We need a patrol robot for greenhouses. It drives along the crop rows on its own, films the plants ahead and on both sides, measures wind, light, temperature, humidity and carbon dioxide, and sends everything live to the grower's control room over 5G. Visitors will meet it, so it should look like a friendly character with a face, not like an instrument cart. We build to order, one grower at a time, about 20 a year. Each one may want other sensors or colours, and we do the servicing ourselves with hand tools. Keep bought and made parts under about 9,000 euros a robot, and don't sink more than 5,000 into tooling.

The rows are tight. Stay under 470 mm wide, 1.1 m high and 35 kg. It must be able to move sideways toward the plants and turn on the spot, because some rows are dead ends. On open floor I want 1 m/s; among the plants slow is fine. There are ramps of up to 10 degrees. There are also open square planting pits beside the paths, 200 mm deep or more, and it must never drive into one. Their places are fixed and can go on its map.

It should work six hours on a charge and then dock by itself. The dock is the one we already have: two sprung contacts side by side, 28 mm apart, 84 mm above the floor. Expect 40 °C, dew, dripping pipes and misting from above and the side, but no hosing from below. A standing person must be able to stop it without bending down, and from full speed it must then stand within half a metre.

# The design

## What the rows and pits ask for

I design for 30 kg. On a 10 degree ramp, gravity takes 51 N and rolling about 9 N (3% of the weight), so 60 N steady. Starting at 0.5 m/s² makes it 75 N. The harder problem is balance: a metre-high figure on a base that fits the row. Heavy things go to the bottom, and starts and stops are limited.

## Moving sideways in a dead-end row

| Base | Sideways | Drives | Verdict |
|---|---|---|---|
| Two driven wheels and casters | no | 2 | cheapest, but fails the brief |
| Four mecanum wheels | yes | 4 | wider stance, but a fourth drive, and springing to keep all four down |
| Three omni wheels at 120 degrees | yes | 3 | chosen; three wheels always touch |

The wheels are bought, 127 mm across with two rows of rollers, and sit 144 mm from the middle. The price is stance: the inner roller rows touch at 136 mm, which leaves a triangle of 68 mm inner radius. With the centre of mass at an estimated 220 mm, a wheel lifts at 9.81 × 68/220 = 3.0 m/s². The drivers therefore stay within 2 m/s² on the level.

The floor plate is 6.35 mm steel for the same reason. It weighs about 4 kg, 2.6 kg more than in aluminium, at 32 mm above the floor. Without that the centre of mass would rise to about 238 mm.

## Three equal drives

The worst heading puts two thirds of the push on one wheel.

| Per wheel | Needed | Available |
|---|---|---|
| Steady climb, 10 degrees | 40 N × 0.0635 m = 2.5 N m | 3 N m rated |
| Starting on the ramp | 50 N × 0.0635 m = 3.2 N m | 6 N m peak |
| Speed | 1 m/s | 150 rpm, 1.0 m/s at the rim |

A flat 70 W motor gives 0.14 N m; through 26:1 at 85% that is 3.1 N m. The gearbox should carry torque only, so a hollow stainless shaft runs in two sealed 6803 bearings, 15 mm apart, in a milled block. The outer rollers touch 25.5 mm beyond the outer bearing. Even with the robot's whole 294 N on one wheel, that bearing sees 294 × (1 + 25.5/15) = 794 N, against a static rating of 900 N or more, depending on the maker.

## Seeing a pit before a roller does

Twelve infrared drop sensors look outward under the skirt, at the floor 198 mm from the middle. They sit on three printed bows that clear the floor by 18 mm. From 0.25 m/s, 20 ms of delay and 2 m/s² take 5 + 16 = 21 mm. I estimate that a sensor meets a pit 28 mm before a roller, on any heading. So 0.25 m/s is the limit in the rows, and 1 m/s is for mapped, whole floor. Ramps need a lower limit, 0.18 m/s, so that braking lifts no wheel.

A laser scanner stands in a 71 mm open gap between drum and body. It does not see straight behind, so the robot turns before it leaves a dead end.

## A drum that opens at each wheel

Eighteen flat panels make the drum; a one-piece rolled skirt would have to come off whole. Three panels and a sill form a door before each wheel, held by eight screws. The wheel can then be cleaned, or drawn out once its sensor bow is let down. No lead crosses a door.

Foam under the top plate and rubber strips behind the seams outside the wheel wells keep out drip and spray. The underside drains.

## A character without moulds

| Torso | Tooling | At 20 a year |
|---|---|---|
| Injection moulded | far over the limit | loses |
| Resin printed | none | two large, slow prints a robot |
| Vacuum formed | one tool | chosen; the back mirrors the front, so one tool forms 40 shells |

The head has a face recess, drain ducts, an air duct and screw bosses, which forming cannot give. It is printed. The face leans back 24 degrees, toward the plants and visitors' faces. Two cameras are its eyes and two more look out at the ears.

The torso shells carry no structure. A 40 × 40 mm aluminium column stands on the deck plate, with a bent tray before and behind it for electronics and a bent frame on top for the head.

## Materials and processes

| Pieces | Material | Process |
|---|---|---|
| Floor plate | mild steel S235 | laser, drill, tap, zinc |
| Top ring, top plate, deck plate, driver carrier, sills, panels | aluminium 5052-H32 | laser; jig-drilled where needed |
| Trays, head frame, battery straps | aluminium 5052-H32 | laser and bend |
| Bearing blocks, motor flanges | aluminium 6061-T6 | mill |
| Wheel shafts | stainless steel 303 | turn, broach |
| Bearing spacers, level plate | aluminium 6061-T6 | turn |
| Drum spacers, posts | aluminium 6061-T6 | saw, face, tap |
| Column | aluminium 6063-T6 profile | saw, tap |
| Torso shells | ABS | vacuum form, drill, paint |
| Blue deck | ABS | router, paint |
| Head shells, arms, rails, strips, bows, wheel covers | resin | print |
| Dock block; its contacts | acetal; brass | laser; turn |
| Face panel | acrylic | laser |
| Gaskets, pads, filter | foam | laser |
| Circuit boards | FR4 | four-layer boards |

## Power, stopping and air

Two 18 V, 15 Ah blocks in series store 540 Wh, low in the drum. One stop button stands in the gap; the other leans up from the back of the head, 850 mm above the floor. Either one cuts the drives and puts each motor on its own braking resistor.

Motor leads stay in the drum. The body's power lead climbs through a gland and the deck to the converter on the front tray, and the head's leads are clamped to the column. No cable crosses a moving joint.

A fan draws 3 l/s in through a filter in the head and out under the deck. If the air carried all 33 W it would leave 33/(1.2 × 3) = 9 K warmer. The shells shed some, so I expect about 6 K.

## Building and servicing it

Drives go on the floor plate first, then boards, batteries, spacers, bows and ring. The fitted top plate follows, then panels, deck and column, trays, torso and head. Later, once its leads are unplugged, six screws release the top plate with the whole body and lay the batteries open. Three rear panels give access to the control board's fuses and plugs.

## Check against the brief

- **Size:** met. It is 418 mm wide over the hands and 1,000 mm high, against 470 and 1,100 mm.
- **Mass:** about 30 kg of the 35 by estimate, without brakes and feet; to be weighed.
- **Sideways, turning, 1 m/s:** sideways and turning met. 1 m/s is only just met: the worst heading takes the wheels' full 150 rpm.
- **10 degree ramps:** torque met. At a ramp's foot a sensor bow clears it by only 18 − 92 × tan 10° = 2 mm on the worst heading, which wear or a rough floor can use up, so the bows' ends must be raised. Backing up, the rear wheels need a grip of about 0.5, and about 0.7 to start at 0.5 m/s², more than a wet floor may give. Braking downhill lifts a wheel above 1.3 m/s², less than the 2 m/s² used; from 0.25 m/s that lasts 0.13 s. On ramps the drivers must keep to 1 m/s² and 0.18 m/s, which still stops it in 4 + 16 = 20 mm. Nose down, that braking needs a grip of about 0.8, nose up 0.3, so it must keep its nose uphill, to be tested on wet floor; how it then sees its way down has to be worked out. A stop button's braking must lift no wheel there either, yet keep the stop on the level within 0.5 m. To be tested.
- **Pits:** to be tested; the margin is only 7 mm.
- **Stop within 0.5 m:** on the level, to be tested; I estimate 0.33 m. Missed on ramps, where it slows but creeps on, at an estimated 0.12 m/s on 10 degrees. Each motor needs a spring-applied brake that closes once the robot is slow and holds 34 N × 0.0635 m = 2.2 N m at the wheel; its room, current and hand release have to be worked out.
- **Stop for a standing person:** height met, as a standing adult's hand reaches 850 mm. Pushed along its axis, the button tips the robot with a net lever of about 310 mm against 294 N × 68 mm, so a wheel lifts at about 65 N. The button must face almost straight up, so that the push runs down between the wheels. A level push there lifts one at only 294 × 68/850 = 24 N, so feet between the wheels, within the 470 mm and just high enough for a ramp's foot, must catch the robot before it falls; how they pass the dock has to be worked out.
- **Six hours:** met on paper without the brakes; 540 Wh at 65 W is 8.3 hours. Held open, the three brakes may take 540/6 − 65 = 25 W between them while the battery is new, but only 0.8 × 540/6 − 65 = 7 W once it has aged to 80%, to be checked once they are chosen.
- **Dock:** contacts met, 28 mm apart and 84 mm up. Docking by itself is to be tested: it backs in with neither scanner nor camera looking straight behind, and the contact heads allow about 7 mm to either side. How it finds the dock that closely must be settled first.
- **Filming, climate, 5G:** met except for carbon dioxide and, until tested with all four cameras on the grower's 5G, live sending; cameras, wind, light and climate sensors and a 5G router are aboard, but a carbon dioxide sensor is still to be added to the sensor board.
- **40 °C, dew, spray:** to be tested.
- **Cost and tooling:** not costed; before release, parts must be priced against 9,000 euros and tooling against 5,000. Three drives, one forming tool, printed head parts and flat laser-cut sheet serve it.
- **Driving itself along the rows:** to be tested; scanner and navigation computer are aboard.
- **Colours, other sensors, hand tools:** colours met by paint; hand tools met, as screws and plugs open drum, torso and head. The sensor board's five sockets are all taken, so it needs spare ones.

There is no parking brake, so it creeps on slopes and must be parked on the level until it has one. One question goes to the grower: the 14 mm rollers will not climb a 10 mm step sideways, so do the paths have any?

The model that follows has none of these changes yet. I will not release it before brakes, stop button, feet, bow ends, ramp driving and docking are settled, nor without the carbon dioxide sensor.

design.py (build123d, millimetres) builds the pieces and their assembly, and ends with product, the parts list, where each made piece names the folder of its shop programs. Its other words: bodies: what moves as one, the first standing still; joins: how the copies of a body hold; joints: a tree, each at 0 in the pose drawn; stops: copies that meet at the end of a range; couples: gears, screws, belts and cables; rolls: how it runs on the floor; cables: drawn only; order: each copy with the way it comes from, and how far; show: about six seconds of the product at work; along: threaded on before the wire is fixed; yearly: how many are made in a year; spec: the ratings, loads, sizes and flows of such a product; drives: what moves each axis; unit: two parts of one bought reducer or screw. Part 1 of 4:

FILE: design.py
"""Greenhouse patrol robot: a three-wheel omnidirectional base under a sculpted body with cameras and climate sensors.
It faces -y, so its left is +x."""
import functools
import math
from bisect import bisect

from build123d import *


# ---------------------------------------------------------------- stock and standard sizes
THIN, SHEET, PLATE, FLOOR_T, RING_T = 1.52, 3.04, 4.76, 6.35, 9.53
BEND_R, STRAP_R = 4, 2
PITCH = {2.5: 0.45, 3: 0.5, 4: 0.7, 5: 0.8, 6: 1}
CLEAR = {2.5: 2.9, 3: 3.4, 4: 4.5, 5: 5.5, 6: 6.6}
SINK = 2.24  # head of an ISO 10642 screw, in diameters
INSERT_FLANGE = (8, 1)  # of the M4 inserts behind wide holes
ON_FLOOR = (Align.CENTER, Align.CENTER, Align.MIN)


def seat(point, normal=(0, 0, 1)):
    """The place of a screw's head or a hole's mouth; the normal points out of the work."""
    return Plane(tuple(point), z_dir=tuple(normal)).location


def polar(r, angle):
    return r * math.cos(math.radians(angle)), r * math.sin(math.radians(angle))


def corners(x, y):
    return [(x, y), (-x, y), (-x, -y), (x, -y)]


def moved(points, by):
    return [(x + by[0], y + by[1]) for x, y in points]


UP, DOWN = (0, 0, 1), (0, 0, -1)
LEAD_BEND = 3.1  # a cable's bending radius, in diameters

# ---------------------------------------------------------------- wheels and drives
# A drive's z runs outward along its axle from the robot's middle, and its y points up.
WHEEL_R, WHEEL_AT, WHEEL_ANGLES = 63.5, 144, (0, 120, 240)  # front, left, right
DRIVES = [Rot(0, 0, a) * Pos(0, 0, WHEEL_R) * Rot(90, 0, 0) for a in WHEEL_ANGLES]
ROLLERS, ROLLER_R, ROLLER_L, ROLLER_PIN, ROW_GAP, ROW_T, WEB_T = 16, 7, 15, 3, 16, 10, 4
ROLLER_PLACES = [Rot(0, 0, (k + row / 2) * 360 / ROLLERS) * Pos(0, ROLLER_R - WHEEL_R, WHEEL_AT + (row - 0.5) * ROW_GAP) * Rot(0, 90, 0)
                 for row in (0, 1) for k in range(ROLLERS)]
HUB_FACE, HUB_D, HUB_T, SPIGOT_D, SPIGOT_L = WHEEL_AT - WEB_T / 2, 37, 8, 20, 3.5
HUB_HOLES = [polar(14, a) for a in (45, 135, 225, 315)]
BEARING_BORE, BEARING_D, BEARING_W, INNER_RING_D, BEARINGS_AT = 17, 26, 5, 19.9, (124, 109)  # 6803 with two rubber seals
SHOULDER_D, SHAFT_END, SHAFT_BORE, CLIP_GROOVE_D, CLIP_GROOVE_W = 19.5, 106, 10.1, 16.2, 1.3  # groove for a snap ring SW 17
BLOCK, BLOCK_R, BLOCK_FROM, BLOCK_TO, LIP_D = 56, 3, 104, 131, 22.5
FLANGE_T, FLANGE_SPIGOT_D, FLANGE_SPIGOT_L, FLANGE_HOLES = 6, 25.96, 4.9, corners(21.5, 21.5)
GEARBOX_FACE, GEARBOX_D, GEARBOX_L, PILOT_D, OUTPUT_D, OUTPUT_L, RATIO = BLOCK_FROM - FLANGE_T, 42, 46, 22, 10, 26, 26
GEARBOX_HOLES = [polar(18, a) for a in (0, 90, 180, 270)]
KEY_W, KEY_L, KEY_AT, KEYWAY_TO = 3, 14, 115, 6.45  # DIN 6885 A 3x3x14
MOTOR_FACE, MOTOR_D, MOTOR_L = GEARBOX_FACE - GEARBOX_L, 43, 27
BLOCK_FEET = [seat((x, -BLOCK / 2, 116), (0, -1, 0)) for x in (-13, 13)]
BLOCK_DOWELS = [seat((x, -BLOCK / 2, 122), (0, -1, 0)) for x in (-22, 22)]
BLOCK_TOPS = [seat((x, BLOCK / 2, 116), (0, 1, 0)) for x in (-11, 11)]
DOWEL_D, DOWEL_L, DOWEL_IN, DOWEL_PRESS = 4, 10, 6, 0.03
FLANGE_THREAD, FOOT_THREAD, TOP_THREAD = 8, 12, 11

# ---------------------------------------------------------------- drum
FACETS, APOTHEM, PANEL_W, PANEL_H, PANEL_EDGE, PANEL_HOLE_X = 18, 175.7, 61.6, 125, 10.5, 26.5
FLOOR_TOP = WHEEL_R - BLOCK / 2
FLOOR_Z = FLOOR_TOP - FLOOR_T
# Each wheel stands in a notch of the floor plate. The three panels before it and a sill across the notch are its door: eight screws
# free that, and the wheel is cleaned, or, with the sensor bow let down, drawn straight out under the top ring. No lead enters its well.
NOTCH_FROM, NOTCH_W, NOTCH_R, SILL_FROM, SILL_W = 127, 123, 9, 162, 92
SILLS = [Rot(0, 0, a) * Pos(0, 0, FLOOR_Z) for a in WHEEL_ANGLES]
COVER_FROM, COVER_R, COVER_T, COVER_PLAY, COVER_LUG, COVER_LUG_T = 124, WHEEL_R + 5.5, 2, 0.5, 12, 4
COVER_SEATS = [seat((x, COVER_LUG_T - BLOCK / 2, 115), (0, 1, 0)) for x in (-42, 42)]
SPACER_D, SPACER_L, SPACER_THREAD = 12.7, 96, 13
SPACERS = [polar(158, a) for a in range(0, 360, 60)]
RING_Z, RING_BORE, LUG_R = FLOOR_TOP + SPACER_L, 328, 9
RING_TOP, COVER_ROOF = RING_Z + RING_T, RING_Z - COVER_PLAY - WHEEL_R
# The top plate and the terminal block each squeeze a foam gasket by a third. The plate stops on a washer at each screw.
GASKET_T, GASKET_GAP, STOP_WASHER = 1.5, 1, (5.3, 10)
TOP_Z, TOP_PLAY = RING_TOP + GASKET_GAP, 0.8  # the top plate's play to each panel
DRUM_TOP = TOP_Z + PLATE
# A panel's x runs round the drum, its y up and its z outward.
PANELS = [Rot(0, 0, k * 360 / FACETS) * Pos(0, -APOTHEM, DRUM_TOP - PANEL_H / 2) * Rot(90, 0, 0) for k in range(FACETS)]
DOCK_PANEL, SOCKET_PANEL = 9, 14
PANEL_HOLES = corners(PANEL_HOLE_X, PANEL_H / 2 - PANEL_EDGE)
PANEL_TAPS_TOP, PANEL_TAPS_FOOT = ([p * Pos(x, y) for p in PANELS for x, y in PANEL_HOLES if y * way > 0] for way in (1, -1))
PANEL_THREAD = 6
# A rubber strip backs each seam outside the wheel wells. It is stuck to one panel, and the next one presses on its free half.
LAP_W, LAP_T, LAP_PRESS, LAPPED_PANELS = 12, 1.5, 4, (2, 4, 8, 10, 14, 16)  # the press is in degrees
LAP_PLACES = [PANELS[k] * Pos(0, (FLOOR_TOP + RING_Z + PANEL_H) / 2 - DRUM_TOP) * Rot(0, 0, a) for k in LAPPED_PANELS for a in (0, 180)]
SOCKET_AT = (-12, -9)
DOCK_W, DOCK_H, DOCK_T, CONTACTS, DOCK_SCREWS = 48, 30, 8, [(-14, 0), (14, 0)], [(0, -9), (0, 9)]
CONTACT_D, CONTACT_T, CONTACT_STEM, CONTACT_THREAD = 14, 3, 16, 11
CONTACT_NUT, RING_LUG_T, RING_LUG_L, RING_LUG_D = 3.2, 0.8, 14, 3.4  # a ring terminal lies between two nuts
PACK_L, PACK_W, PACK_H, PAD_T, PAD_SQUEEZE = 130, 76, 74, 3, 1
PACKS = [Rot(0, 0, a) * Pos(0, -108, FLOOR_TOP) for a in (60, -60)]
STRAP_W, STRAP_PLAY, STRAP_FOOT, TAB_W, TAB_L = 40, 0.5, 20, 30, 14
PACK_LIFT = PAD_T - PAD_SQUEEZE
STRAP_H = PACK_H + 2 * PACK_LIFT
PADS = [pack * Pos(0, 0, STRAP_H - PAD_T) for pack in PACKS] + [pack * Pos(x, 0, 0) for pack in PACKS for x in (-40, 40)]  # over and under the packs
STRAP_HOLES = [(x, y * (PACK_W / 2 + 14)) for x in (-12, 12) for y in (-1, 1)]
# A bow under the floor plate carries four drop sensors round each wheel. They look outward under the skirt, at the floor 198 from the middle.
# On any heading one of them meets the side or the corner of a square pit 28 before a roller does; 20 ms and 2 m/s2 stop the robot in 21
# from 0.25 m/s. The pits are fixed, and are closed areas in its map: it keeps to that speed among the rows, on ramps and at the dock, and runs
# faster only where the map has whole, level floor for a metre round it. The sensors keep the floor in range over a ramp's crest or a low step.
BOWS = [Rot(0, 0, a) for a in WHEEL_ANGLES]
BOW_Z, BOW_FROM, BOW_TO, BOW_CHAMFER, BOW_SPAN, BOW_PLAY, BOW_RELIEF = 18, 158, 175, 4, 94, 2.5, 0.5
BOW_GRIP, BOW_COUNTERBORE, BOW_NOTCH = 4, 9.6, (11, 12, 5.5)  # the notch clears a spacer's screw
DROP, DROP_HOLES, DROP_GRIP, DROP_PLAY, DROP_LEAD_D = (20, 10, 4), [(-7, 0), (7, 0)], 2.5, 0.3, 2.5
DROP_AT, DROP_Z, DROP_TILT, DROP_ROW = 171.5, 22, 50, [(0, 17), (1, 19)]  # facet from the wheel's own, and place along it
BOW_GROOVE_Z, DROP_BYPASS, BUSH_FACET, BOW_BUSH_AT, BOW_BUSH = 22, 162, 2, 166, (6.5, 9, FLOOR_T + 2)  # the leads lie in grooves, and rise through a bush beside the well


def on_facet(k, along, out, z, side=1):
    """On the kth facet to one side of the front one."""
    return Rot(0, 0, side * k * 360 / FACETS) * Pos(side * along, -out, z)


DROP_PLACES = [on_facet(*row, DROP_AT, DROP_Z, side) * Rot(180 - DROP_TILT, 0, 0) for side in (1, -1) for row in DROP_ROW]
DROP_SEATS = [p * seat((x, y, -DROP[2] - DROP_GRIP), DOWN) for p in DROP_PLACES for x, y in DROP_HOLES]
BOW_BUSHES = [on_facet(BUSH_FACET, 0, BOW_BUSH_AT, FLOOR_Z, side) for side in (1, -1)]
BOW_SEATS = [on_facet(BUSH_FACET, 12, 164.5, FLOOR_Z - BOW_GRIP, side) * Rot(180, 0, 0) for side in (1, -1)]
CARRIER_Z, CARRIER_W, CARRIER_L = WHEEL_R + BLOCK / 2, 50, 124
STANDOFF_H, STANDOFF_STUD, BOARD_T = 8, 3, 1.6  # the studs end within the carrier, which lies on the motor flanges
DRIVER_SIZE, DRIVER_HOLES, DRIVER_AT = (84, 50), corners(38, 21), (64, 45, 64)  # the left one makes room for the stop button's contacts
DRIVERS = [Rot(0, 0, a - 90) * Pos(r, 0, CARRIER_Z + SHEET + STANDOFF_H) for a, r in zip(WHEEL_ANGLES, DRIVER_AT)]
DRIVER_SOCKETS = {"power": (-37, -9), "bus": (-37.5, 9), "phases": (35.5, 0), "sensors": (-22, 20.5), "drop": (-4.5, 20.5)}
# With the three rear panels off, a hand reaches the control board's fuses and plugs.
CONTROL_SIZE, CONTROL_HOLES = (120, 82), corners(56, 37)
CONTROL = Pos(0, 109, FLOOR_TOP + STANDOFF_H)
CONTROL_SOCKETS = {"battery": (50.5, 11), "switch": (50, -21), "body": (44.5, -36), "charger": (45.5, 34), "dock": (35, 34),
                   "drive 1": (-31, -35.5), "drive 2": (-18, -35.5), "drive 3": (-44, -35.5), "stop 1": (26, 33), "stop 2": (-31, 36),
                   "bus 1": (-55, -8), "bus 2": (-55, 6), "bus 3": (-55, -22), "link": (-55, 22), "push": (8, 36)}
PEG_D, SWITCH_PEGS = 3, moved([(-6.2, -3), (6.2, -3)], CONTROL_SOCKETS["switch"])  # of the Mega-Fit header 76829-0002

# ---------------------------------------------------------------- open gap and deck
POST_H, POST_T, POST_W, POST_X, POST_THREAD = 71, 9.525, 38.1, 169.5, 13
POST_HOLES = corners(POST_X, 12)
REAR_POST_AF, REAR_POSTS = 12.7, [(56, 150), (-56, 150)]
SCANNER_AT, SCANNER_FOOT, SCANNER_H, SCANNER_HOLES = (0, -150), 50, 70, [(-18, 18), (18, -4)]
NAVIGATOR, NAVIGATOR_H, NAVIGATOR_HOLES = 112, 56, corners(42, 42)
ATTITUDE_AT, ATTITUDE_HOLES = (41, -122), [(0, -10), (0, 10)]
SCANNER_PLUG, SCANNER_PLUG_L = seat((-SCANNER_FOOT / 2, -16, 19), (-1, 0, 0)), 9
TERMINAL_AT, TERMINAL_HOLES, TERMINAL_WINDOW, TERMINAL_GASKET, TERMINAL_H = (-140, -16), [(0, -16), (0, 16)], (10, 22), (17, 42), 26
STOP_AT, TOGGLE_AT, GLAND_AT = (93, 48), (143, -23), (72, 8)
STOP_HOLE, STOP_TRAVEL, STOP_THREAD, STOP_STUB = 22.5, 4, 11, (20, 11)  # 22 mm pilot device to IEC 60947-5-1, for panels of 1 to 6
STOP_BLOCK = (30, 40, 37)  # its collar and contacts, which end 43 under the top plate
TOGGLE, TOGGLE_HOLE, TOGGLE_THROW, TOGGLE_PIVOT = (19, 30, 22), 12.3, 20, 11  # forward: on; middle: off and braked; back: off and free to be pushed
DECK_PLATE_Z, DECK_PLATE_D = DRUM_TOP + POST_H, 366
DECK_Z = DECK_PLATE_Z + PLATE
RIM_H, LEDGE, UPSTAND, DECK_OPENING, DECK_COUNTERBORE = 19, 2.5, 3.2, (296, 176, 30), (11, 11.5)
WIDE_HOLE = 5.5  # for M4, where a piece is set before it is tightened, or grows with the heat
DECK_TOP = DECK_Z + RIM_H
DECK_SEAT, WAVE_T = DECK_TOP + UPSTAND - DECK_COUNTERBORE[1], 0.5
DECK_SCREWS = [*corners(160, 45), (0, -104), (0, 104)]
GROMMETS, GROMMET_HOLE = [GLAND_AT, (-88, 0)], 16
# A fan draws 3 l/s in at the back of the head, down past cameras and computers, and out under the deck: their 33 W warm the air by 6 K.
EXHAUST_AT, EXHAUST, EXHAUST_T, EXHAUST_HOLES = (118, 0), 50, 15, [(-20, 20), (20, -20)]
GRILLE_W, GRILLE = 7, [(-18, 24), (-6, 45), (6, 45), (18, 24)]  # place and length of its slots

# ---------------------------------------------------------------- torso
WALL, NECK_TOP, NECK, SEAM, TRIM = 3, 653, (79, 73, 2.1), 0.1, 0.15
# Belly rows: height, half width, half depth, fullness (2 is an ellipse). The back mirrors the front
BELLY = [(230, 168, 123, 2.5), (246, 168, 123, 2.5), (266, 168, 123, 2.25), (286, 173, 130, 2.15), (314, 179, 140, 2.15), (350, 182, 146, 2.15),
         (394, 177, 145, 2.1), (442, 160, 137, 2.1), (490, 135, 122, 2.1), (540, 110, 103, 2.1), (578, 93, 88, 2.1), (604, 83, 78, 2.1),
         (624, *NECK), (632, *NECK), (670, *NECK)]
FOOT_AT, FOOT_R, FOOT_BLEND, FOOT_DRAFT = (126, 106), (57, 69, 61), 20, 3
TORSO_LEVELS = [*(DECK_TOP + h for h in (0, 4, 9, 14, 19, 24, 29, 34, 39, 43, 47, 51, 54, 57, 60, 63, 66, 69, 73, 78, 85, 94, 106, 122, 144, 170,
                                         198, 226, 254, 282, 310, 335, 356, 373, 387, 400)), NECK_TOP]
SHOULDER, HAND, ARM_R, HAND_L = (66, -19, 603), (186, -40, 471), (14, 22, 25.5), 32
ARM_BLEND = [(6, 2), (16, 8), (28, 12), (42, 14), (56, 13), (70, 10), (82, 6), (92, 2)]  # place along the arm, and width
BLEND_EDGE = 1.1  # a print has no feather edge
ARM_SCREWS, ARM_GRIP = [(-14, 586), (-14, 544)], 9  # bearing round the torso and height
RAIL_FROM, RAIL_TO, RAIL_T, RAIL_Y, RAIL_GAP = 322, NECK_TOP, 10, (-36, 22), 0.3
STRIP_FROM, STRIP_W, STRIP_T, STRIP_GAP = DECK_TOP + UPSTAND + 0.5, 24, 2, 0.2  # backs the seam below the rail
SEAM_SCREWS, SEAM_SCREW_Y = (334, 420, 506, 592), 12  # heights
COLUMN, COLUMN_TOP, COLUMN_HOLES, COLUMN_THREAD = 40, 696, corners(15, 15), 16  # 40 x 40 profile with 8 mm slots
CLAMP_BORE, CLAMP_X, CLAMP_W, CLAMP_T, CLAMP_LEVELS = 10, 13, 12, 1.5, (505, 605)  # for the head's leads
T_SLOT = [(4.1, 20), (4.1, 15.7), (10, 15.7), (10, 13), (4.8, 7.8)]
# A tray's upright has x across and y up from the end of its bend.
TRAY_Y, TRAY_Z = COLUMN / 2 + BEND_R + SHEET, DECK_Z + BEND_R + SHEET
TRAYS = [Rot(0, 0, a) * Pos(0, TRAY_Y, DECK_Z) for a in (180, 0)]  # front, rear
TRAY_W, TRAY_FOOT, TRAY_FEET, TRAY_BOLTS = 180, 40, [(-60, 28), (60, 28)], [(0, 18), (0, 215)]
WINGS = [(149, 128), (113, 250)]  # the screws that hold the front shell
ROUTER_AT, ROUTER, ROUTER_HOLES = (0, 152), (132, 96, 44), corners(73, 30)
CONVERTER_AT, CONVERTER, CONVERTER_HOLES = (0, 58), (74, 64, 32), [(-44, 0), (44, 0)]
FUSES_AT, FUSES, FUSES_HOLES = (114, 150), (76, 46, 30), [(-44, 0), (44, 0)]  # upright behind the front tray's right wing
COMPUTER_AT, COMPUTER, COMPUTER_HOLES = (0, 122), (150, 130, 58), corners(82, 45)
EAR_T = 3  # mounting ears of bought units

# ---------------------------------------------------------------- head
# The face's x runs across, its y up the face and its z out of it.
FACE_TILT, FACE_AT = 24, (0, -48, 795)
FACE = Plane(FACE_AT, (1, 0, 0), (0, -math.cos(math.radians(FACE_TILT)), math.sin(math.radians(FACE_TILT))))
# Head rows: depth behind the face, half width, top, bottom
HEAD = [(0, 146, 133, 133, 3.4, 2.8), (1.2, 150, 137, 137, 3.4, 2.8), (4.5, 153.5, 141, 140, 3.4, 2.75), (11, 156.5, 145, 142, 3.3, 2.7),
        (22, 159, 148, 142.5, 3.2, 2.6), (40, 160.5, 149, 141, 3.1, 2.5), (65, 161, 147, 137, 2.95, 2.45), (94, 158, 141, 130, 2.8, 2.45),
        (125, 148, 129, 120, 2.6, 2.4), (152, 131, 111, 106, 2.4, 2.35), (174, 107, 89, 87, 2.3, 2.3), (190, 76, 63, 62, 2.2, 2.2),
        (198, 45, 38, 38, 2.1, 2.1), (201, 18, 15, 15, 2, 2)]
HEAD_TAPER, HEAD_SPLIT = 0.04, 94
# All round the split, a tongue on the rear shell squeezes a foam strip in a groove of the front shell. The groove's and the tongue's pairs are distances under the skin.
RIM_W, RIM_T, GROOVE, GROOVE_DEPTH, TONGUE, TONGUE_H, HEAD_SEAL_T = 9.5, (6.5, 3.5), (3, 6.2), 4, (3.7, 5.5), 2, 3
# The collar hangs over the torso's neck and drips off outside it. It is free up and down, and a foam strip takes up its play.
COLLAR_Z, COLLAR_EDGE, NECK_PLAY, NECK_SEAL_Z, NECK_SEAL_H, NECK_SEAL_T = 641, 1.5, 3, 643, 9, 4
COLLAR = [(COLLAR_Z, *(r + NECK_PLAY + COLLAR_EDGE for r in NECK[:2])), (644, 85.5, 78.5), (649, 90, 80), (658, 100, 83), (672, 108, 85), (695, 110, 85)]
# A second stop button leans up from the back of the head, 850 above the floor, for a standing person's palm.
HEAD_STOP_LEAN, HEAD_STOP_PAD, HEAD_STOP_WALL = 27, 40, 5
HEAD_STOP = seat(FACE.from_local_coords((0, 111, -152.5)), (0, *polar(1, HEAD_STOP_LEAN)))
# The cooling air comes in through a filter, behind slots that slope down and outward.
INLET_DEPTH, INLET_SLOTS, INLET_SLOT, INLET_PITCH, FILTER, FILTER_T = 189, 7, (64, 3.5), 6.5, (76, 54), 5
RECESS, RECESS_R, RECESS_DEPTH, RECESS_DRAFT, FACE_WINDOW = (242, 170), 7, 23, 5, (192, 96)
PANE, PANE_T, PANE_FOOT_R = (236, 164), 3, 12
# The recess drains at the pane's lower corners, through two closed ducts that end under the chin, 70 to the side of the air inlets.
WEEP_D, WEEP_L, WEEPS = 5, 60, [FACE.location * seat((x, -83, 1 - RECESS_DEPTH), (0, 1, 1)) for x in (-113, 113)]
EYES, EYE_D, EYE_HOLES = [(-60, 0), (60, 0)], 54, [(-17, -17), (17, 17)]
EYE_SEAL_D, EYE_SEAL_T, EYE_SEAL_SQUEEZE, MESH_D, MESH_T = 68, 4, 1.2, 8.5, 0.3
MOUTH, FOREHEAD, VENT_D = [(x, -111) for x in (-42, -14, 14, 42)], (0, 111), 5.5
FRAME_DEPTH, FRAME_HOLES, FRAME_FOOT_W = 50, corners(101, 40), 76
EYE_FLANGE = FRAME_DEPTH - RECESS_DEPTH - EYE_SEAL_T + EYE_SEAL_SQUEEZE
EARS = [FACE.location * Plane((side * 124, 80, -60), (0, 1, 0), (side, 0, 0)).location for side in (1, -1)]  # z outward from the pad inside
EAR_D, EAR_L, EAR_HOLES, EAR_GROOVE, EAR_RIBS, EAR_RIBS_L = 22, 47, [(-14, -14), (14, 14)], (27.4, 1.5), 24, 9
HEAD_SCREWS = [(s * x, y) for s in (1, -1) for x, y in ((62, 113), (137, 0), (104, -72))]
DUCT_AT, DUCT, DUCT_DEPTH = (0, -109), (116, 32), 18
SENSOR_SIZE, SENSOR_HOLES, SENSOR_AT = (84, 30), [(-38, 0), (38, 0)], (-15, DUCT_AT[1])
SENSOR_BOARD = FACE.location * Pos(*SENSOR_AT, -DUCT_DEPTH - BOARD_T)
SENSOR_SOCKETS = {"host": (-28, 0), "probe": (-15, 8), "mast": (-1, 8), "light": (11.5, 8), "fan": (24, 8)}
# Temperature and humidity are read by a probe, clear of the board, whose tip stands in the air that comes in at the first hole.
PROBE_D, PROBE_L, PROBE_COLLAR = 5, 19, 5
PROBE = FACE.location * seat((-DUCT[0] / 2, MOUTH[0][1], -7), (-1, 0, 0))
FAN_AT, FAN, FAN_T, FAN_HOLES = (43, DUCT_AT[1]), 25, 10, [(-10, -10), (10, 10)]
MAST_AT, MAST_Z, MAST_HOLES = (0, 66), 918.5, [polar(14, a) for a in (90, 210, 330)]
MAST_RING, MAST_GROOVE = (35, 1.5), (34.6, 38.8, 1.15)  # O-ring round the screws and leads
MAST_D, MAST_NECK_D, MAST_H, WIND_SLOT = 62, 44, 52, (14, 29)
MAST = Pos(*MAST_AT, MAST_Z)
# The light sensor's lead runs down outside the wind sensor, behind it, and enters the mast's foot through a bush.
LEAD_BEARING, LEAD_D, BUSH_AT, BUSH_DROP, BUSH_D, BUSH_L = 75, 2.5, 23.5, 14, 10, 5
BUSH = MAST * seat((*polar(BUSH_AT, LEAD_BEARING), -BUSH_DROP), (*polar(1, LEAD_BEARING), 0))
LEVEL_T, LEVEL_BOSS_D, LEVEL_BOSS_H, LEVEL_HOLES = 3.5, 27, 4.5, [polar(18, a) for a in (90, 210, 330)]
LEVEL_TOP, LIGHT_STUD = MAST_H + LEVEL_BOSS_H + LEVEL_T, 8


# ---------------------------------------------------------------- holes and standard parts
def revolved(outline):
    """A solid of revolution about z from (radius, z) corners."""
    with BuildPart() as part:
        with BuildSketch(Plane.XZ):
            Polygon(*outline, align=None)
        revolve(axis=Axis.Z)
    return part.part


def drilled_depth(d, depth):
    return depth + 3 * PITCH[d]


@functools.cache
def tapped(d, depth):
    """A blind tapped hole below z = 0."""
    core, deep = (d - PITCH[d]) / 2, drilled_depth(d, depth)
    return revolved([(0, 0), (0, -deep - 0.6 * core), (core, -deep), (core, -depth), (d / 2, -depth), (d / 2, 0)])


def reamed(d, depth):
    """A blind reamed hole, with what the drill leaves under it."""
    core = round(d - 0.2, 1) / 2
    return revolved([(0, 0), (0, -depth - 1 - 0.6 * core), (core, -depth - 1), (core, -depth), (d / 2, -depth), (d / 2, 0)])


@functools.cache
def countersunk(d, through):
    head, hole = SINK * d / 2, CLEAR[d] / 2
    return revolved([(0, 0), (0, -through), (hole, -through), (hole, hole - head), (head, 0)])


@functools.cache
def hole(d, depth, above=0):
    return revolved([(0, above), (0, -depth), (d / 2, -depth), (d / 2, above)])


def insert_hole(d, length):
    """For a bonded brass insert, with room for the screw's tip."""
    return hole(d + 1.1, length + 1.5)


def flanged_insert_hole():
    return insert_hole(4, 8) + hole(INSERT_FLANGE[0] + 0.2, INSERT_FLANGE[1])


@functools.cache
def make_screw(head, d, length):
    shank = [(0, -length), (0.38 * d, -length), (d / 2, 0.12 * d - length)]
    across = {"cap": {2.5: 4.5, 3: 5.5, 4: 7, 5: 8.5, 6: 10}[d], "button": 1.9 * d, "sunk": SINK * d}[head] / 2
    high = {"cap": d, "button": 0.55 * d, "sunk": 0}[head]
    top = {"cap": [(d / 2, 0), (across, 0), (across, 0.9 * d), (across - 0.1 * d, d)],
           "button": [(d / 2, 0), (across, 0), (across, 0.08 * d), (0.86 * d, 0.22 * d), (0.66 * d, 0.42 * d), (0.4 * d, high)],
           "sunk": [(d / 2, d / 2 - across), (across, 0)]}[head]
    with BuildPart() as part:
        add(revolved([*shank, *top, (0, high)]))
        with BuildSketch(Plane.XY.offset(high)):
            RegularPolygon((0.4 if head == "cap" else 0.31) * d, 6, major_radius=False)
        extrude(amount=-0.4 * d, mode=Mode.SUBTRACT)
    return part.part


def make_ring(bore, outside, length):
    with BuildPart() as part:
        with BuildSketch():
            Circle(outside / 2)
            Circle(bore / 2, mode=Mode.SUBTRACT)
        extrude(amount=length)
    return part.part


def make_bearing_ring(bore, outside):
    with BuildPart() as part:
        add(make_ring(bore, outside, BEARING_W))
        chamfer(part.edges().filter_by(GeomType.CIRCLE), 0.3)
    return part.part


def make_circlip():
    with BuildPart() as part:
        with BuildSketch():
            Circle(CLIP_GROOVE_D / 2 + 1.75)
            Circle(CLIP_GROOVE_D / 2, mode=Mode.SUBTRACT)
            with Locations((10, 0)):
                Rectangle(6, 2, mode=Mode.SUBTRACT)
        extrude(amount=CLIP_GROOVE_W - 0.1)
    return part.part


def make_o_ring(bore, cord):
    with BuildPart() as part:
        Torus((bore + cord) / 2, cord / 2)
    return part.part


def make_insert(d, length):
    return revolved([(d / 2, 0), (d / 2, -length), (d / 2 + 0.5, -length), (d / 2 + 0.5, 0)])


def make_flanged_insert():
    """The sheet is clamped between its flange and the screw's head, so that the screw does not pull on the glue."""
    with BuildPart() as part:
        add(make_insert(4, 8))
        with Locations((0, 0, -INSERT_FLANGE[1])):
            add(make_ring(4, *INSERT_FLANGE))
    return part.part


def make_nut(d, across, high):
    with BuildPart() as part:
        with BuildSketch():
            RegularPolygon(across / 2, 6, major_radius=False)
            Circle(d / 2, mode=Mode.SUBTRACT)
        extrude(amount=high)
    return part.part


def make_dowel():
    r = DOWEL_D / 2
    return revolved([(0, 0), (r - 0.4, 0), (r, 0.4), (r, DOWEL_L - 0.4), (r - 0.4, DOWEL_L), (0, DOWEL_L)])


def make_standoff():
    with BuildPart() as part:
        with BuildSketch():
            RegularPolygon(2.75, 6, major_radius=False)
        extrude(amount=STANDOFF_H)
        add(hole(3, STANDOFF_STUD))
        with Locations((0, 0, STANDOFF_H)):
            add(hole(3, 6), mode=Mode.SUBTRACT)
    return part.part


# ---------------------------------------------------------------- drive
def make_bearing_block():
    seat_to = BEARINGS_AT[0] + BEARING_W
    with BuildPart() as part:
        with BuildSketch(Plane.XY.offset(BLOCK_FROM)):
            RectangleRounded(BLOCK, BLOCK, BLOCK_R)
        extrude(amount=BLOCK_TO - BLOCK_FROM)
        add(revolved([(0, BLOCK_FROM), (BEARING_D / 2 + 0.5, BLOCK_FROM), (BEARING_D / 2, BLOCK_FROM + 0.5), (BEARING_D / 2, seat_to),
                      (LIP_D / 2, seat_to), (LIP_D / 2, BLOCK_TO), (0, BLOCK_TO)]), mode=Mode.SUBTRACT)
        with Locations(*(seat((x, y, BLOCK_FROM), DOWN) for x, y in FLANGE_HOLES)):
            add(tapped(4, FLANGE_THREAD), mode=Mode.SUBTRACT)
        with Locations(*BLOCK_FEET):
            add(tapped(6, FOOT_THREAD), mode=Mode.SUBTRACT)
        with Locations(*BLOCK_TOPS):
            add(tapped(4, TOP_THREAD), mode=Mode.SUBTRACT)
        with Locations(*BLOCK_DOWELS):
            add(reamed(DOWEL_D - DOWEL_PRESS, DOWEL_IN + 0.5), mode=Mode.SUBTRACT)
    return part.part


def make_motor_flange():
    """Centres the gearbox in the bearing bore, and shuts the outer rings in."""
    with BuildPart() as part:
        with BuildSketch(Plane.XY.offset(GEARBOX_FACE)):
            RectangleRounded(BLOCK, BLOCK, BLOCK_R)
            with Locations(*FLANGE_HOLES):
                Circle(CLEAR[4] / 2, mode=Mode.SUBTRACT)
        extrude(amount=FLANGE_T)
        with Locations((0, 0, BLOCK_FROM)):
            Cylinder(FLANGE_SPIGOT_D / 2, FLANGE_SPIGOT_L, align=ON_FLOOR)
        chamfer(part.edges().sort_by(Axis.Z)[-1], 0.3)
        with Locations((0, 0, BLOCK_TO)):
            add(hole(PILOT_D + 0.04, BLOCK_TO), mode=Mode.SUBTRACT)
        with Locations(*((x, y, BLOCK_FROM) for x, y in GEARBOX_HOLES)):
            add(countersunk(3, FLANGE_T), mode=Mode.SUBTRACT)
    return part.part


def make_bearing_spacer():
    return make_ring(LIP_D, BEARING_D - 0.2, BEARINGS_AT[0] - BEARINGS_AT[1] - BEARING_W)


def make_wheel_shaft():
    journal, groove, shoulder = BEARING_BORE / 2, CLIP_GROOVE_D / 2, BEARINGS_AT[0] + BEARING_W
    spigot, end, clip = SPIGOT_D / 2 - 0.02, HUB_FACE + SPIGOT_L, BEARINGS_AT[1]
    with BuildPart() as part:
        add(revolved([(SHAFT_BORE / 2, SHAFT_END + 0.4), (SHAFT_BORE / 2 + 0.4, SHAFT_END), (journal - 0.5, SHAFT_END), (journal, SHAFT_END + 0.5),
                      (journal, clip - CLIP_GROOVE_W), (groove, clip - CLIP_GROOVE_W), (groove, clip), (journal, clip), (journal, shoulder),
                      (SHOULDER_D / 2, shoulder), (SHOULDER_D / 2, HUB_FACE - HUB_T), (HUB_D / 2, HUB_FACE - HUB_T), (HUB_D / 2, HUB_FACE),
                      (spigot, HUB_FACE), (spigot, end - 0.5), (spigot - 0.5, end), (SHAFT_BORE / 2, end)]))
        with BuildSketch():
            with Locations((KEYWAY_TO / 2, 0)):
                Rectangle(KEYWAY_TO, KEY_W)
            with Locations(*HUB_HOLES):
                Circle(2)
        extrude(amount=end, mode=Mode.SUBTRACT)
    return part.part


def make_key():
    with BuildPart() as part:
        with BuildSketch(Plane.YZ.offset(OUTPUT_D / 2 - 1.8)):
            with Locations((0, KEY_AT)):
                SlotOverall(KEY_L, KEY_W, rotation=90)
        extrude(amount=KEY_W)
    return part.part


def make_gearbox():
    with BuildPart() as part:
        add(revolved([(2.2, MOTOR_FACE), (GEARBOX_D / 2, MOTOR_FACE), (GEARBOX_D / 2, GEARBOX_FACE), (PILOT_D / 2, GEARBOX_FACE),
                      (PILOT_D / 2, GEARBOX_FACE + 2), (OUTPUT_D / 2 + 0.03, GEARBOX_FACE + 2), (OUTPUT_D / 2 + 0.03, GEARBOX_FACE - 14),
                      (17, GEARBOX_FACE - 14), (17, MOTOR_FACE + 5), (2.2, MOTOR_FACE + 5)]))
        with Locations(*((x, y, GEARBOX_FACE) for x, y in GEARBOX_HOLES)):
            add(hole(3, 8), mode=Mode.SUBTRACT)
    return part.part


def make_gearbox_output():
    """Planet carrier and output shaft."""
    with BuildPart() as part:
        add(revolved([(0, MOTOR_FACE + 14), (16, MOTOR_FACE + 14), (16, GEARBOX_FACE - 14.1), (OUTPUT_D / 2, GEARBOX_FACE - 14.1),
                      (OUTPUT_D / 2, GEARBOX_FACE + OUTPUT_L - 0.5), (OUTPUT_D / 2 - 0.5, GEARBOX_FACE + OUTPUT_L), (0, GEARBOX_FACE + OUTPUT_L)]))
        add(make_key(), mode=Mode.SUBTRACT)
    return part.part


def make_stator():
    back = MOTOR_FACE - MOTOR_L
    with BuildPart() as part:
        add(revolved([(2.03, MOTOR_FACE), (2.03, back + 3.1), (6, back + 3.1), (6, back + 5), (17.5, back + 5), (17.5, back + 17), (7, back + 17),
                      (7, MOTOR_FACE - 4), (MOTOR_D / 2, MOTOR_FACE - 4), (MOTOR_D / 2, MOTOR_FACE)]))
    return part.part


def make_rotor():
    """Magnet bell, shaft and sun pinion."""
    back = MOTOR_FACE - MOTOR_L
    return revolved([(0, back), (MOTOR_D / 2 - 2, back), (MOTOR_D / 2, back + 2), (MOTOR_D / 2, back + 19), (18, back + 19), (18, back + 3), (2, back + 3),
                     (2, MOTOR_FACE + 5.1), (4, MOTOR_FACE + 5.1), (4, MOTOR_FACE + 13.5), (0, MOTOR_FACE + 13.5)])


def make_encoder():
    """The motor's Hall and encoder board, with its socket on a tab at the side."""
    with BuildPart() as part:
        with BuildSketch(Plane.XY.offset(MOTOR_FACE - 4)):
            Circle(MOTOR_D / 2)
            with Locations((MOTOR_D / 2, 0)):
                Rectangle(26, 22)
            Circle(7, mode=Mode.SUBTRACT)
        extrude(amount=-2)
        with Locations((MOTOR_D / 2 + 8, 0, MOTOR_FACE - 4)):
            Box(10, 22, 7, align=ON_FLOOR)
    return part.part


def make_omni_wheel():
    rim, half = WHEEL_R - 2 * ROLLER_R - 0.7, (ROW_GAP + ROW_T) / 2
    with BuildPart() as part:
        add(revolved([(SPIGOT_D / 2, HUB_FACE + 0.5), (SPIGOT_D / 2 + 0.5, HUB_FACE), (rim - 5, HUB_FACE), (rim - 5, WHEEL_AT - half), (rim - 1, WHEEL_AT - half), (rim - 1, WHEEL_AT + half),
                      (rim - 5, WHEEL_AT + half), (rim - 5, HUB_FACE + WEB_T), (SPIGOT_D / 2, HUB_FACE + WEB_T)]))
        for row in (0, 1):
            with BuildSketch(Plane.XY.offset(WHEEL_AT + (row - 0.5) * ROW_GAP)):
                Circle(WHEEL_R - 2.5)
                Circle(rim - 2, mode=Mode.SUBTRACT)
                with PolarLocations(rim + 10, ROLLERS, row * 180 / ROLLERS):
                    Rectangle(20, ROLLER_L + 0.4, mode=Mode.SUBTRACT)
            extrude(amount=ROW_T / 2, both=True)
        with Locations(*ROLLER_PLACES):
            Cylinder(ROLLER_PIN / 2, ROLLER_L + 2)
        with BuildSketch(Plane.XY.offset(HUB_FACE)):
            with Locations(*HUB_HOLES):
                Circle(CLEAR[4] / 2)
            with PolarLocations(31, 8):
                Circle(8)
        extrude(amount=WEB_T, mode=Mode.SUBTRACT)
    return part.part


def make_roller():
    """Barrel-shaped, so that the two rows together roll as one circle."""
    end, bore = ROLLER_R - WHEEL_R + math.sqrt(WHEEL_R ** 2 - ROLLER_L ** 2 / 4), ROLLER_PIN / 2 + 0.03
    with BuildPart() as part:
        with BuildSketch(Plane.XZ):
            with BuildLine():
                ThreePointArc((end, -ROLLER_L / 2), (ROLLER_R, 0), (end, ROLLER_L / 2))
                Polyline((end, ROLLER_L / 2), (bore, ROLLER_L / 2), (bore, -ROLLER_L / 2), (end, -ROLLER_L / 2))
            make_face()
        revolve(axis=Axis.Z)
    return part.part


# ---------------------------------------------------------------- drum
def plan(places):
    return [(p.position.X, p.position.Y) for p in places]


def on_drives(places):
    return [drive * p for drive in DRIVES for p in places]


def on_bows(places):
    return [bow * p for bow in BOWS for p in places]


DRIVER_POSTS = [board * Pos(x, y) for board in DRIVERS for x, y in DRIVER_HOLES]
CONTROL_POSTS = [CONTROL * Pos(x, y) for x, y in CONTROL_HOLES]
STRAP_SCREWS = [pack * Pos(x, y, THIN) for pack in PACKS for x, y in STRAP_HOLES]
FLOOR_TAPS = {3: plan(CONTROL_POSTS), 4: plan(STRAP_SCREWS + on_drives(COVER_SEATS) + on_bows(BOW_SEATS))}
SILL_TAPS = [[p for p in PANEL_TAPS_FOOT if math.dist(plan([p])[0], polar(APOTHEM, a - 90)) < SILL_W / 2] for a in WHEEL_ANGLES]
FLOOR_EDGE_TAPS = [p for p in PANEL_TAPS_FOOT if not any(p in taps for taps in SILL_TAPS)]
TOP_UNIT_SCREWS = [*moved(SCANNER_HOLES, SCANNER_AT), *NAVIGATOR_HOLES, *moved(ATTITUDE_HOLES, ATTITUDE_AT), *moved(TERMINAL_HOLES, TERMINAL_AT)]
TRAY_SCREWS = [tray * Pos(x, y, SHEET) for tray in TRAYS for x, y in TRAY_FEET]
EXHAUST_SCREWS = moved(EXHAUST_HOLES, EXHAUST_AT)
DECK_TAPS = DECK_SCREWS + plan(TRAY_SCREWS) + EXHAUST_SCREWS


def floor_blank():
    with BuildSketch() as sketch:
        RegularPolygon(APOTHEM, FACETS, major_radius=False)
        with PolarLocations(APOTHEM, len(DRIVES), -90):
            RectangleRounded(2 * (APOTHEM - NOTCH_FROM), NOTCH_W, NOTCH_R, mode=Mode.SUBTRACT)
        with Locations(*plan(on_drives(BLOCK_FEET))):
            Circle(CLEAR[6] / 2, mode=Mode.SUBTRACT)
        with Locations(*SPACERS):
            Circle(CLEAR[5] / 2, mode=Mode.SUBTRACT)
        with Locations(*(Pos(0, 0, -FLOOR_Z) * p * Pos(0, -10) for p in on_bows(BOW_BUSHES))):
            SlotCenterToCenter(20, BOW_BUSH[1] + 0.5, rotation=90, mode=Mode.SUBTRACT)  # open, so that the plugs need not pass
        Circle(4, mode=Mode.SUBTRACT)  # drain
    return sketch.sketch


def make_floor_plate():
    with BuildPart() as part:
        extrude(Plane.XY.offset(FLOOR_Z) * floor_blank(), FLOOR_T)
        for d, points in [*FLOOR_TAPS.items(), (DOWEL_D + 0.1, plan(on_drives(BLOCK_DOWELS)))]:
            with Locations(*((x, y, FLOOR_TOP) for x, y in points)):
                add(hole(d, FLOOR_T), mode=Mode.SUBTRACT)
        with Locations(*FLOOR_EDGE_TAPS):
            add(tapped(2.5, PANEL_THREAD), mode=Mode.SUBTRACT)
    return part.part


SILL_EDGE_TAPS = [Pos(0, 0, -FLOOR_Z) * p for p in SILL_TAPS[0]]


def sill_blank():
    with BuildSketch() as sketch:
        RegularPolygon(APOTHEM, FACETS, major_radius=False)
        with Locations((0, -SILL_FROM)):
            Rectangle(SILL_W, APOTHEM, align=(Align.CENTER, Align.MAX), mode=Mode.INTERSECT)
    return sketch.sketch


def make_wheel_sill():
    """Joins the feet of the three panels before a wheel"""
    with BuildPart() as part:
        extrude(sill_blank(), FLOOR_T)
        with Locations(*SILL_EDGE_TAPS):
            add(tapped(2.5, PANEL_THREAD), mode=Mode.SUBTRACT)
    return part.part


def drop_lead_ways(side, start=0):
    """From the ends of a side's two sensors to the foot of its bush; the first passes behind the second sensor."""
    back = DROP_PLACES[0] * Pos(0, 0, -DROP[2] / 2)
    out, z, half, (inner, outer) = -back.position.Y, back.position.Z, math.tan(math.pi / FACETS), (along + DROP[0] / 2 for _, along in DROP_ROW)
    ways = [[(0, inner + start, out), (0, out * half, out), (1, outer - DROP[0] - 13, out + 1.5), (1, outer - DROP[0], DROP_BYPASS), (1, DROP_BYPASS * half, DROP_BYPASS),
             (BUSH_FACET, 0, BOW_BUSH_AT - 1.5)], [(1, outer + start, out), (1, outer + 3, out), (BUSH_FACET, 0, BOW_BUSH_AT + 1.5)]]
    return [[on_facet(*row, z, side).position for row in way] for way in ways]


def wheel_room():
    with BuildPart() as part:
        with BuildSketch(Plane.XZ):
            with Locations((0, WHEEL_AT)):
                RectangleRounded(2 * (WHEEL_R + BOW_PLAY), ROW_GAP + 2 * (ROLLER_R + BOW_PLAY), ROLLER_R + BOW_PLAY)
            split(bisect_by=Plane.YZ)
        revolve(axis=Axis.Z)
    return part.part


def make_sensor_bow():
    """Screwed under the floor plate, and clear of the sill, so that the wheel's door carries no lead"""
    with BuildPart() as part:
        with BuildSketch(Plane.XY.offset(BOW_Z)):
            RegularPolygon(BOW_TO, FACETS, major_radius=False)
        extrude(amount=FLOOR_Z - BOW_Z)
        chamfer(part.edges().group_by(Axis.Z)[0], BOW_CHAMFER)
        with BuildSketch():
            Polygon((0, 0), *(polar(2 * APOTHEM, a * BOW_SPAN / 2 - 90) for a in (-1, 1)), align=None)
            RegularPolygon(BOW_FROM, FACETS, major_radius=False, mode=Mode.SUBTRACT)
        extrude(amount=FLOOR_Z, mode=Mode.INTERSECT)
        with Locations(DRIVES[0]):
            add(wheel_room(), mode=Mode.SUBTRACT)
        with Locations((0, 0, FLOOR_Z)):
            Box(SILL_W + 2, 2 * APOTHEM, 2 * BOW_RELIEF, mode=Mode.SUBTRACT)
        with Locations(*(p * Pos(0, -DROP[1] / 2 - DROP_PLAY, -DROP[2]) for p in DROP_PLACES)):
            Box(DROP[0] + 2 * DROP_PLAY, 2 * DROP[1], 3 * DROP[2], align=(Align.CENTER, Align.MIN, Align.MIN), mode=Mode.SUBTRACT)
        with BuildSketch(Plane.XY.offset(BOW_GROOVE_Z)):
            for ways in (drop_lead_ways(side, DROP_PLAY) for side in (1, -1)):
                for way in ways:
                    with BuildLine():
                        FilletPolyline(*((p.X, p.Y) for p in way), radius=LEAD_BEND * DROP_LEAD_D)
                    trace(line_width=DROP_LEAD_D + 0.2)
                inner, outer = ([(p.X, p.Y) for p in ((3 * way[-2] + way[-1]) / 4, way[-1])] for way in ways)
                Polygon(*inner, *outer[::-1], align=None)
            with Locations(*plan(BOW_BUSHES)):
                Circle(BOW_BUSH[0] / 2)
        extrude(amount=FLOOR_Z, dir=UP, mode=Mode.SUBTRACT)
        with Locations(*BOW_BUSHES):
            add(make_ring(*BOW_BUSH))
        with Locations(*(Pos(x, y, FLOOR_Z) * Rot(0, 0, math.degrees(math.atan2(y, x)) + 90) for x, y in SPACERS)):
            Box(*BOW_NOTCH, align=(Align.CENTER, Align.CENTER, Align.MAX), mode=Mode.SUBTRACT)
        for places, d, grip, head in ((DROP_SEATS, 2.5, DROP_GRIP, 5.4), (BOW_SEATS, 4, BOW_GRIP, BOW_COUNTERBORE)):
            with Locations(*places):
                add(hole(CLEAR[d], grip), mode=Mode.SUBTRACT)
                add(hole(head, 0, 15), mode=Mode.SUBTRACT)
    return part.part


def arch(r):
    with BuildSketch() as sketch:
        Circle(r)
        Rectangle(2 * r, r, align=(Align.CENTER, Align.MAX))
        split(bisect_by=Plane.XZ.offset(BLOCK / 2), keep=Keep.BOTTOM)
    return sketch.sketch


def make_wheel_cover():
    """Stands over the wheel and round the bearing block, out to the wheel's door, and keeps what the wheel throws up off the boards"""
    with BuildPart() as part:
        extrude(Plane.XY.offset(COVER_FROM - COVER_T) * arch(COVER_R + COVER_T), APOTHEM - COVER_FROM + COVER_T, UP)
        extrude(Plane.XY.offset(COVER_FROM) * arch(COVER_R), APOTHEM, UP, mode=Mode.SUBTRACT)
        with BuildSketch(Plane.XY.offset(SILL_FROM - COVER_PLAY - COVER_T)):  # a flat roof passes under the top ring
            Circle(COVER_R + COVER_T / 2)
            split(bisect_by=Plane.XZ.offset(COVER_T - COVER_ROOF), keep=Keep.BOTTOM)
        extrude(amount=APOTHEM - SILL_FROM + COVER_T)
        with Locations((0, COVER_ROOF, SILL_FROM - COVER_PLAY)):
            Box(2 * COVER_R, COVER_R, COVER_R, align=(Align.CENTER, Align.MIN, Align.MIN), mode=Mode.SUBTRACT)
        with BuildSketch(Plane.XZ):
            RegularPolygon(APOTHEM - COVER_PLAY, FACETS, major_radius=False)
        extrude(amount=2 * COVER_R, both=True, mode=Mode.INTERSECT)
        with BuildSketch(Plane.XY.offset(COVER_FROM)):
            with Locations((0, -BLOCK / 2)):
                RectangleRounded(BLOCK + 2 * COVER_PLAY, 2 * (BLOCK + COVER_PLAY), BLOCK_R + COVER_PLAY)
                Rectangle(CARRIER_W + 2 * COVER_PLAY, 2 * (BLOCK + SHEET + COVER_PLAY))
        extrude(amount=-COVER_T, mode=Mode.SUBTRACT)
        with BuildSketch(Plane.XZ.offset(BLOCK / 2)):
            for x, _, z in (p.position for p in COVER_SEATS):
                with Locations((x, z)):
                    Circle(COVER_LUG / 2)
                    Rectangle(COVER_LUG, COVER_FROM - z, align=(Align.CENTER, Align.MIN))
                    Circle(CLEAR[4] / 2, mode=Mode.SUBTRACT)
        extrude(amount=-COVER_LUG_T)
    return part.part


def make_spacer():
    with BuildPart() as part:
        Cylinder(SPACER_D / 2, SPACER_L, align=ON_FLOOR)
        chamfer(part.edges().filter_by(GeomType.CIRCLE), 0.4)
        with Locations(seat((0, 0, 0), DOWN), seat((0, 0, SPACER_L))):
            add(tapped(5, SPACER_THREAD), mode=Mode.SUBTRACT)
    return part.part


def ring_blank():
    with BuildSketch() as sketch:
        RegularPolygon(APOTHEM, FACETS, major_radius=False)
        Circle(RING_BORE / 2, mode=Mode.SUBTRACT)
        with Locations(*SPACERS):
            Circle(LUG_R)
    return sketch.sketch


def make_top_ring():
    with BuildPart() as part:
        extrude(Plane.XY.offset(RING_Z) * ring_blank(), RING_T)
        with Locations(*((x, y, RING_TOP) for x, y in SPACERS)):
            add(hole(CLEAR[5], RING_T), mode=Mode.SUBTRACT)
        with Locations(*PANEL_TAPS_TOP):
            add(tapped(2.5, PANEL_THREAD), mode=Mode.SUBTRACT)
    return part.part


def make_drum_gasket():
    """Reaches out to the panels, and holds the six washers in place"""
    with BuildPart() as part:
        with BuildSketch():
            add(ring_blank())
            with Locations(*SPACERS):
                Circle(STOP_WASHER[1] / 2, mode=Mode.SUBTRACT)
        extrude(amount=GASKET_T)
    return part.part


def top_blank():
    with BuildSketch() as sketch:
        RegularPolygon(APOTHEM - TOP_PLAY, FACETS, major_radius=False)
        for d, points in ((STOP_HOLE, [STOP_AT]), (TOGGLE_HOLE, [TOGGLE_AT])):
            with Locations(*points):
                Circle(d / 2, mode=Mode.SUBTRACT)
        with Locations(TERMINAL_AT):
            RectangleRounded(*TERMINAL_WINDOW, 1, mode=Mode.SUBTRACT)
    return sketch.sketch

TOP_SINKS = [(5, [seat((x, y, DRUM_TOP)) for x, y in SPACERS]), *((d, [seat((x, y, TOP_Z), DOWN) for x, y in points]) for d, points in ((4, POST_HOLES), (5, REAR_POSTS)))]


def make_top_plate():
    """Its leads are unplugged through the rear panels, and an angled key in the open gap takes out its six screws. It then lifts
    off with the whole body, which lays battery and drives open; the panels' rim guides it back."""
    with BuildPart() as part:
        extrude(Plane.XY.offset(TOP_Z) * top_blank(), PLATE)
        for d, places in TOP_SINKS:
            with Locations(*places):
                add(countersunk(d, PLATE), mode=Mode.SUBTRACT)
        with Locations(*((x, y, DRUM_TOP) for x, y in TOP_UNIT_SCREWS)):
            add(hole(CLEAR[3], PLATE), mode=Mode.SUBTRACT)
        with Locations((*GLAND_AT, DRUM_TOP)):
            add(hole(16, PLATE), mode=Mode.SUBTRACT)  # M16 x 1.5 for the gland
    return part.part


def panel_blank(*openings):
    with BuildSketch() as sketch:
        Rectangle(PANEL_W, PANEL_H)
        for d, points in ((CLEAR[2.5], PANEL_HOLES), *openings):
            with Locations(*points):
                Circle(d / 2, mode=Mode.SUBTRACT)
    return sketch.sketch


def make_skirt_panel(*openings):
    with BuildPart() as part:
        extrude(panel_blank(*openings), THIN)
    return part.part


def make_seam_seal():
    """In a panel's own coordinates, behind its right edge."""
    edge, turn = APOTHEM * math.tan(math.pi / FACETS), LAP_PRESS - 360 / FACETS
    free = (edge + polar(LAP_W / 2, turn)[0], polar(LAP_W / 2, turn)[1])
    with BuildPart() as part:
        with BuildSketch(Plane.XZ):
            Polygon((edge - LAP_W / 2, 0), (edge - LAP_W / 2, -LAP_T), (edge + LAP_T * math.tan(math.radians(turn / 2)), -LAP_T),
                    *moved([polar(LAP_T, turn - 90), (0, 0)], free), (edge, 0), align=None)
        extrude(amount=SPACER_L / 2, both=True)
    return part.part


def make_socket_panel():
    return make_skirt_panel((8.2, [SOCKET_AT]))


def make_dock_panel():
    return make_skirt_panel((16, CONTACTS), (CLEAR[3], DOCK_SCREWS))


def make_dock_block():
    with BuildPart() as part:
        with BuildSketch():
            RectangleRounded(DOCK_W, DOCK_H, 4)
            with Locations(*CONTACTS):
                Circle(CLEAR[4] / 2, mode=Mode.SUBTRACT)
            with Locations(*DOCK_SCREWS):
                Circle(1.5, mode=Mode.SUBTRACT)
        extrude(amount=DOCK_T)
    return part.part


def make_dock_contact():
    r = CONTACT_D / 2
    return revolved([(0, -CONTACT_STEM), (1.5, -CONTACT_STEM), (2, 0.5 - CONTACT_STEM), (2, 0), (r, 0), (r, CONTACT_T - 1), (r - 1, CONTACT_T), (0, CONTACT_T)])


def make_ring_terminal():
    with BuildPart() as part:
        with BuildSketch():
            Circle(4)
            Rectangle(RING_LUG_D, RING_LUG_L, align=(Align.CENTER, Align.MIN))
            Circle(2.15, mode=Mode.SUBTRACT)
        extrude(amount=-RING_LUG_T)
        with BuildSketch(Plane.XZ.offset(-RING_LUG_L)):
            with Locations((0, -RING_LUG_D / 2 - RING_LUG_T / 2)):
                Circle(RING_LUG_D / 2)
        extrude(amount=RING_LUG_L - 6)
    return part.part


def make_socket():
    return revolved([(0, -13), (3.25, -13), (3.25, -8), (4, -8), (4, 0), (5, 0), (5, 2), (2.8, 2), (2.8, -7), (0, -7)])


def make_socket_cap():
    return revolved([(0, -2), (2.6, -2), (3, -1.4), (3, 2), (5, 2), (5, 7), (3.5, 9), (0, 9)])


def make_battery():
    with BuildPart() as part:
        Box(PACK_L, PACK_W, PACK_H, align=ON_FLOOR)
        fillet(part.edges().filter_by(Axis.X), 5)
    return part.part


def make_battery_strap():
    """A hat over the pack, with a tab at each end of it."""
    inner_y, inner_x = PACK_W / 2 + STRAP_PLAY, PACK_L / 2 + STRAP_PLAY
    with BuildPart() as part:
        with BuildSketch(Plane.YZ):
            with BuildLine():
                y, z = inner_y + THIN / 2, STRAP_H + THIN / 2
                toe = inner_y + THIN + STRAP_FOOT
                FilletPolyline((-toe, THIN / 2), (-y, THIN / 2), (-y, z), (y, z), (y, THIN / 2), (toe, THIN / 2), radius=STRAP_R + THIN / 2)
            trace(line_width=THIN)
        extrude(amount=STRAP_W / 2, both=True)
        with BuildSketch(Plane.XZ):
            with BuildLine():
                x = inner_x + THIN / 2
                FilletPolyline((-x, STRAP_H - TAB_L), (-x, z), (x, z), (x, STRAP_H - TAB_L), radius=STRAP_R + THIN / 2)
            trace(line_width=THIN)
        extrude(amount=TAB_W / 2, both=True)
        with Locations(*((x, y, THIN) for x, y in STRAP_HOLES)):
            add(hole(CLEAR[4], THIN), mode=Mode.SUBTRACT)
    return part.part


def make_battery_pad():
    with BuildPart() as part:
        with BuildSketch():
            RectangleRounded(STRAP_W, PACK_W - 16, 3)
        extrude(amount=PAD_T)
    return part.part


def make_drop_sensor():
    """Its face lies at z = 0."""
    with BuildPart() as part:
        with BuildSketch():
            Rectangle(*DROP[:2])
            with Locations(*DROP_HOLES):
                Circle(1.25, mode=Mode.SUBTRACT)
        extrude(amount=-DROP[2])
        with BuildSketch():
            RectangleRounded(9, 5, 1)  # window
        extrude(amount=-0.3, mode=Mode.SUBTRACT)
    return part.part


def carrier_blank():
    with BuildSketch() as sketch:
        with PolarLocations(CARRIER_L / 2, len(DRIVES), -90):
            Rectangle(CARRIER_L, CARRIER_W)
        fillet(sketch.vertices(), 5)
        with Locations(*plan(on_drives(BLOCK_TOPS))):
            Circle(CLEAR[4] / 2, mode=Mode.SUBTRACT)
        with PolarLocations(MOTOR_FACE + 6, len(DRIVES), -90):
            SlotOverall(48, 24, mode=Mode.SUBTRACT)  # air for the motors
    return sketch.sketch


def make_driver_carrier():
    """Ties the three bearing blocks together, and carries the driver boards."""
    with BuildPart() as part:
        extrude(carrier_blank(), SHEET)
        with Locations(*((x, y, SHEET) for x, y in plan(DRIVER_POSTS))):
            add(hole(3, SHEET), mode=Mode.SUBTRACT)
    return part.part


def bare_board(size, holes, d):
    with BuildPart() as part:
        with BuildSketch():
            RectangleRounded(*size, 2)
            with Locations(*holes):
                Circle(d / 2, mode=Mode.SUBTRACT)
        extrude(amount=BOARD_T)
    return part.part


def make_driver_board():
    return bare_board(DRIVER_SIZE, DRIVER_HOLES, 3.2)


def make_control_board():
    with BuildPart() as part:
        add(bare_board(CONTROL_SIZE, CONTROL_HOLES, 3.2))
        with Locations(*((x, y, BOARD_T) for x, y in SWITCH_PEGS)):
            add(hole(PEG_D, BOARD_T), mode=Mode.SUBTRACT)
    return part.part


def make_sensor_board():
    return bare_board(SENSOR_SIZE, SENSOR_HOLES, 2.7)


# ---------------------------------------------------------------- open gap and deck
SIDE_POST_TAPS = [seat((0, y, z), way) for _, y in POST_HOLES[::3] for z, way in ((0, DOWN), (POST_H, UP))]


def make_side_post():
    with BuildPart() as part:
        Box(POST_T, POST_W, POST_H, align=ON_FLOOR)
        with Locations(*SIDE_POST_TAPS):
            add(tapped(4, POST_THREAD), mode=Mode.SUBTRACT)
    return part.part


def make_rear_post():
    with BuildPart() as part:
        with BuildSketch():
            RegularPolygon(REAR_POST_AF / 2, 6, major_radius=False)
        extrude(amount=POST_H)
        with Locations(seat((0, 0, 0), DOWN), seat((0, 0, POST_H))):
            add(tapped(5, SPACER_THREAD), mode=Mode.SUBTRACT)
    return part.part


def make_scanner():
    with BuildPart() as part:
        with BuildSketch():
            RectangleRounded(SCANNER_FOOT, SCANNER_FOOT, 3)
        extrude(amount=31)
        with Locations(*(seat((x, y, 0), DOWN) for x, y in SCANNER_HOLES)):
            add(hole(3, 7), mode=Mode.SUBTRACT)
    return part.part


def make_scanner_window():
    return revolved([(0, 31), (21.5, 31), (21.5, 38), (18.5, SCANNER_H - 3), (16.5, SCANNER_H), (0, SCANNER_H)])


def make_scanner_plug():
    return revolved([(0, 0), (6, 0), (6, 4), (4, SCANNER_PLUG_L), (0, SCANNER_PLUG_L)])
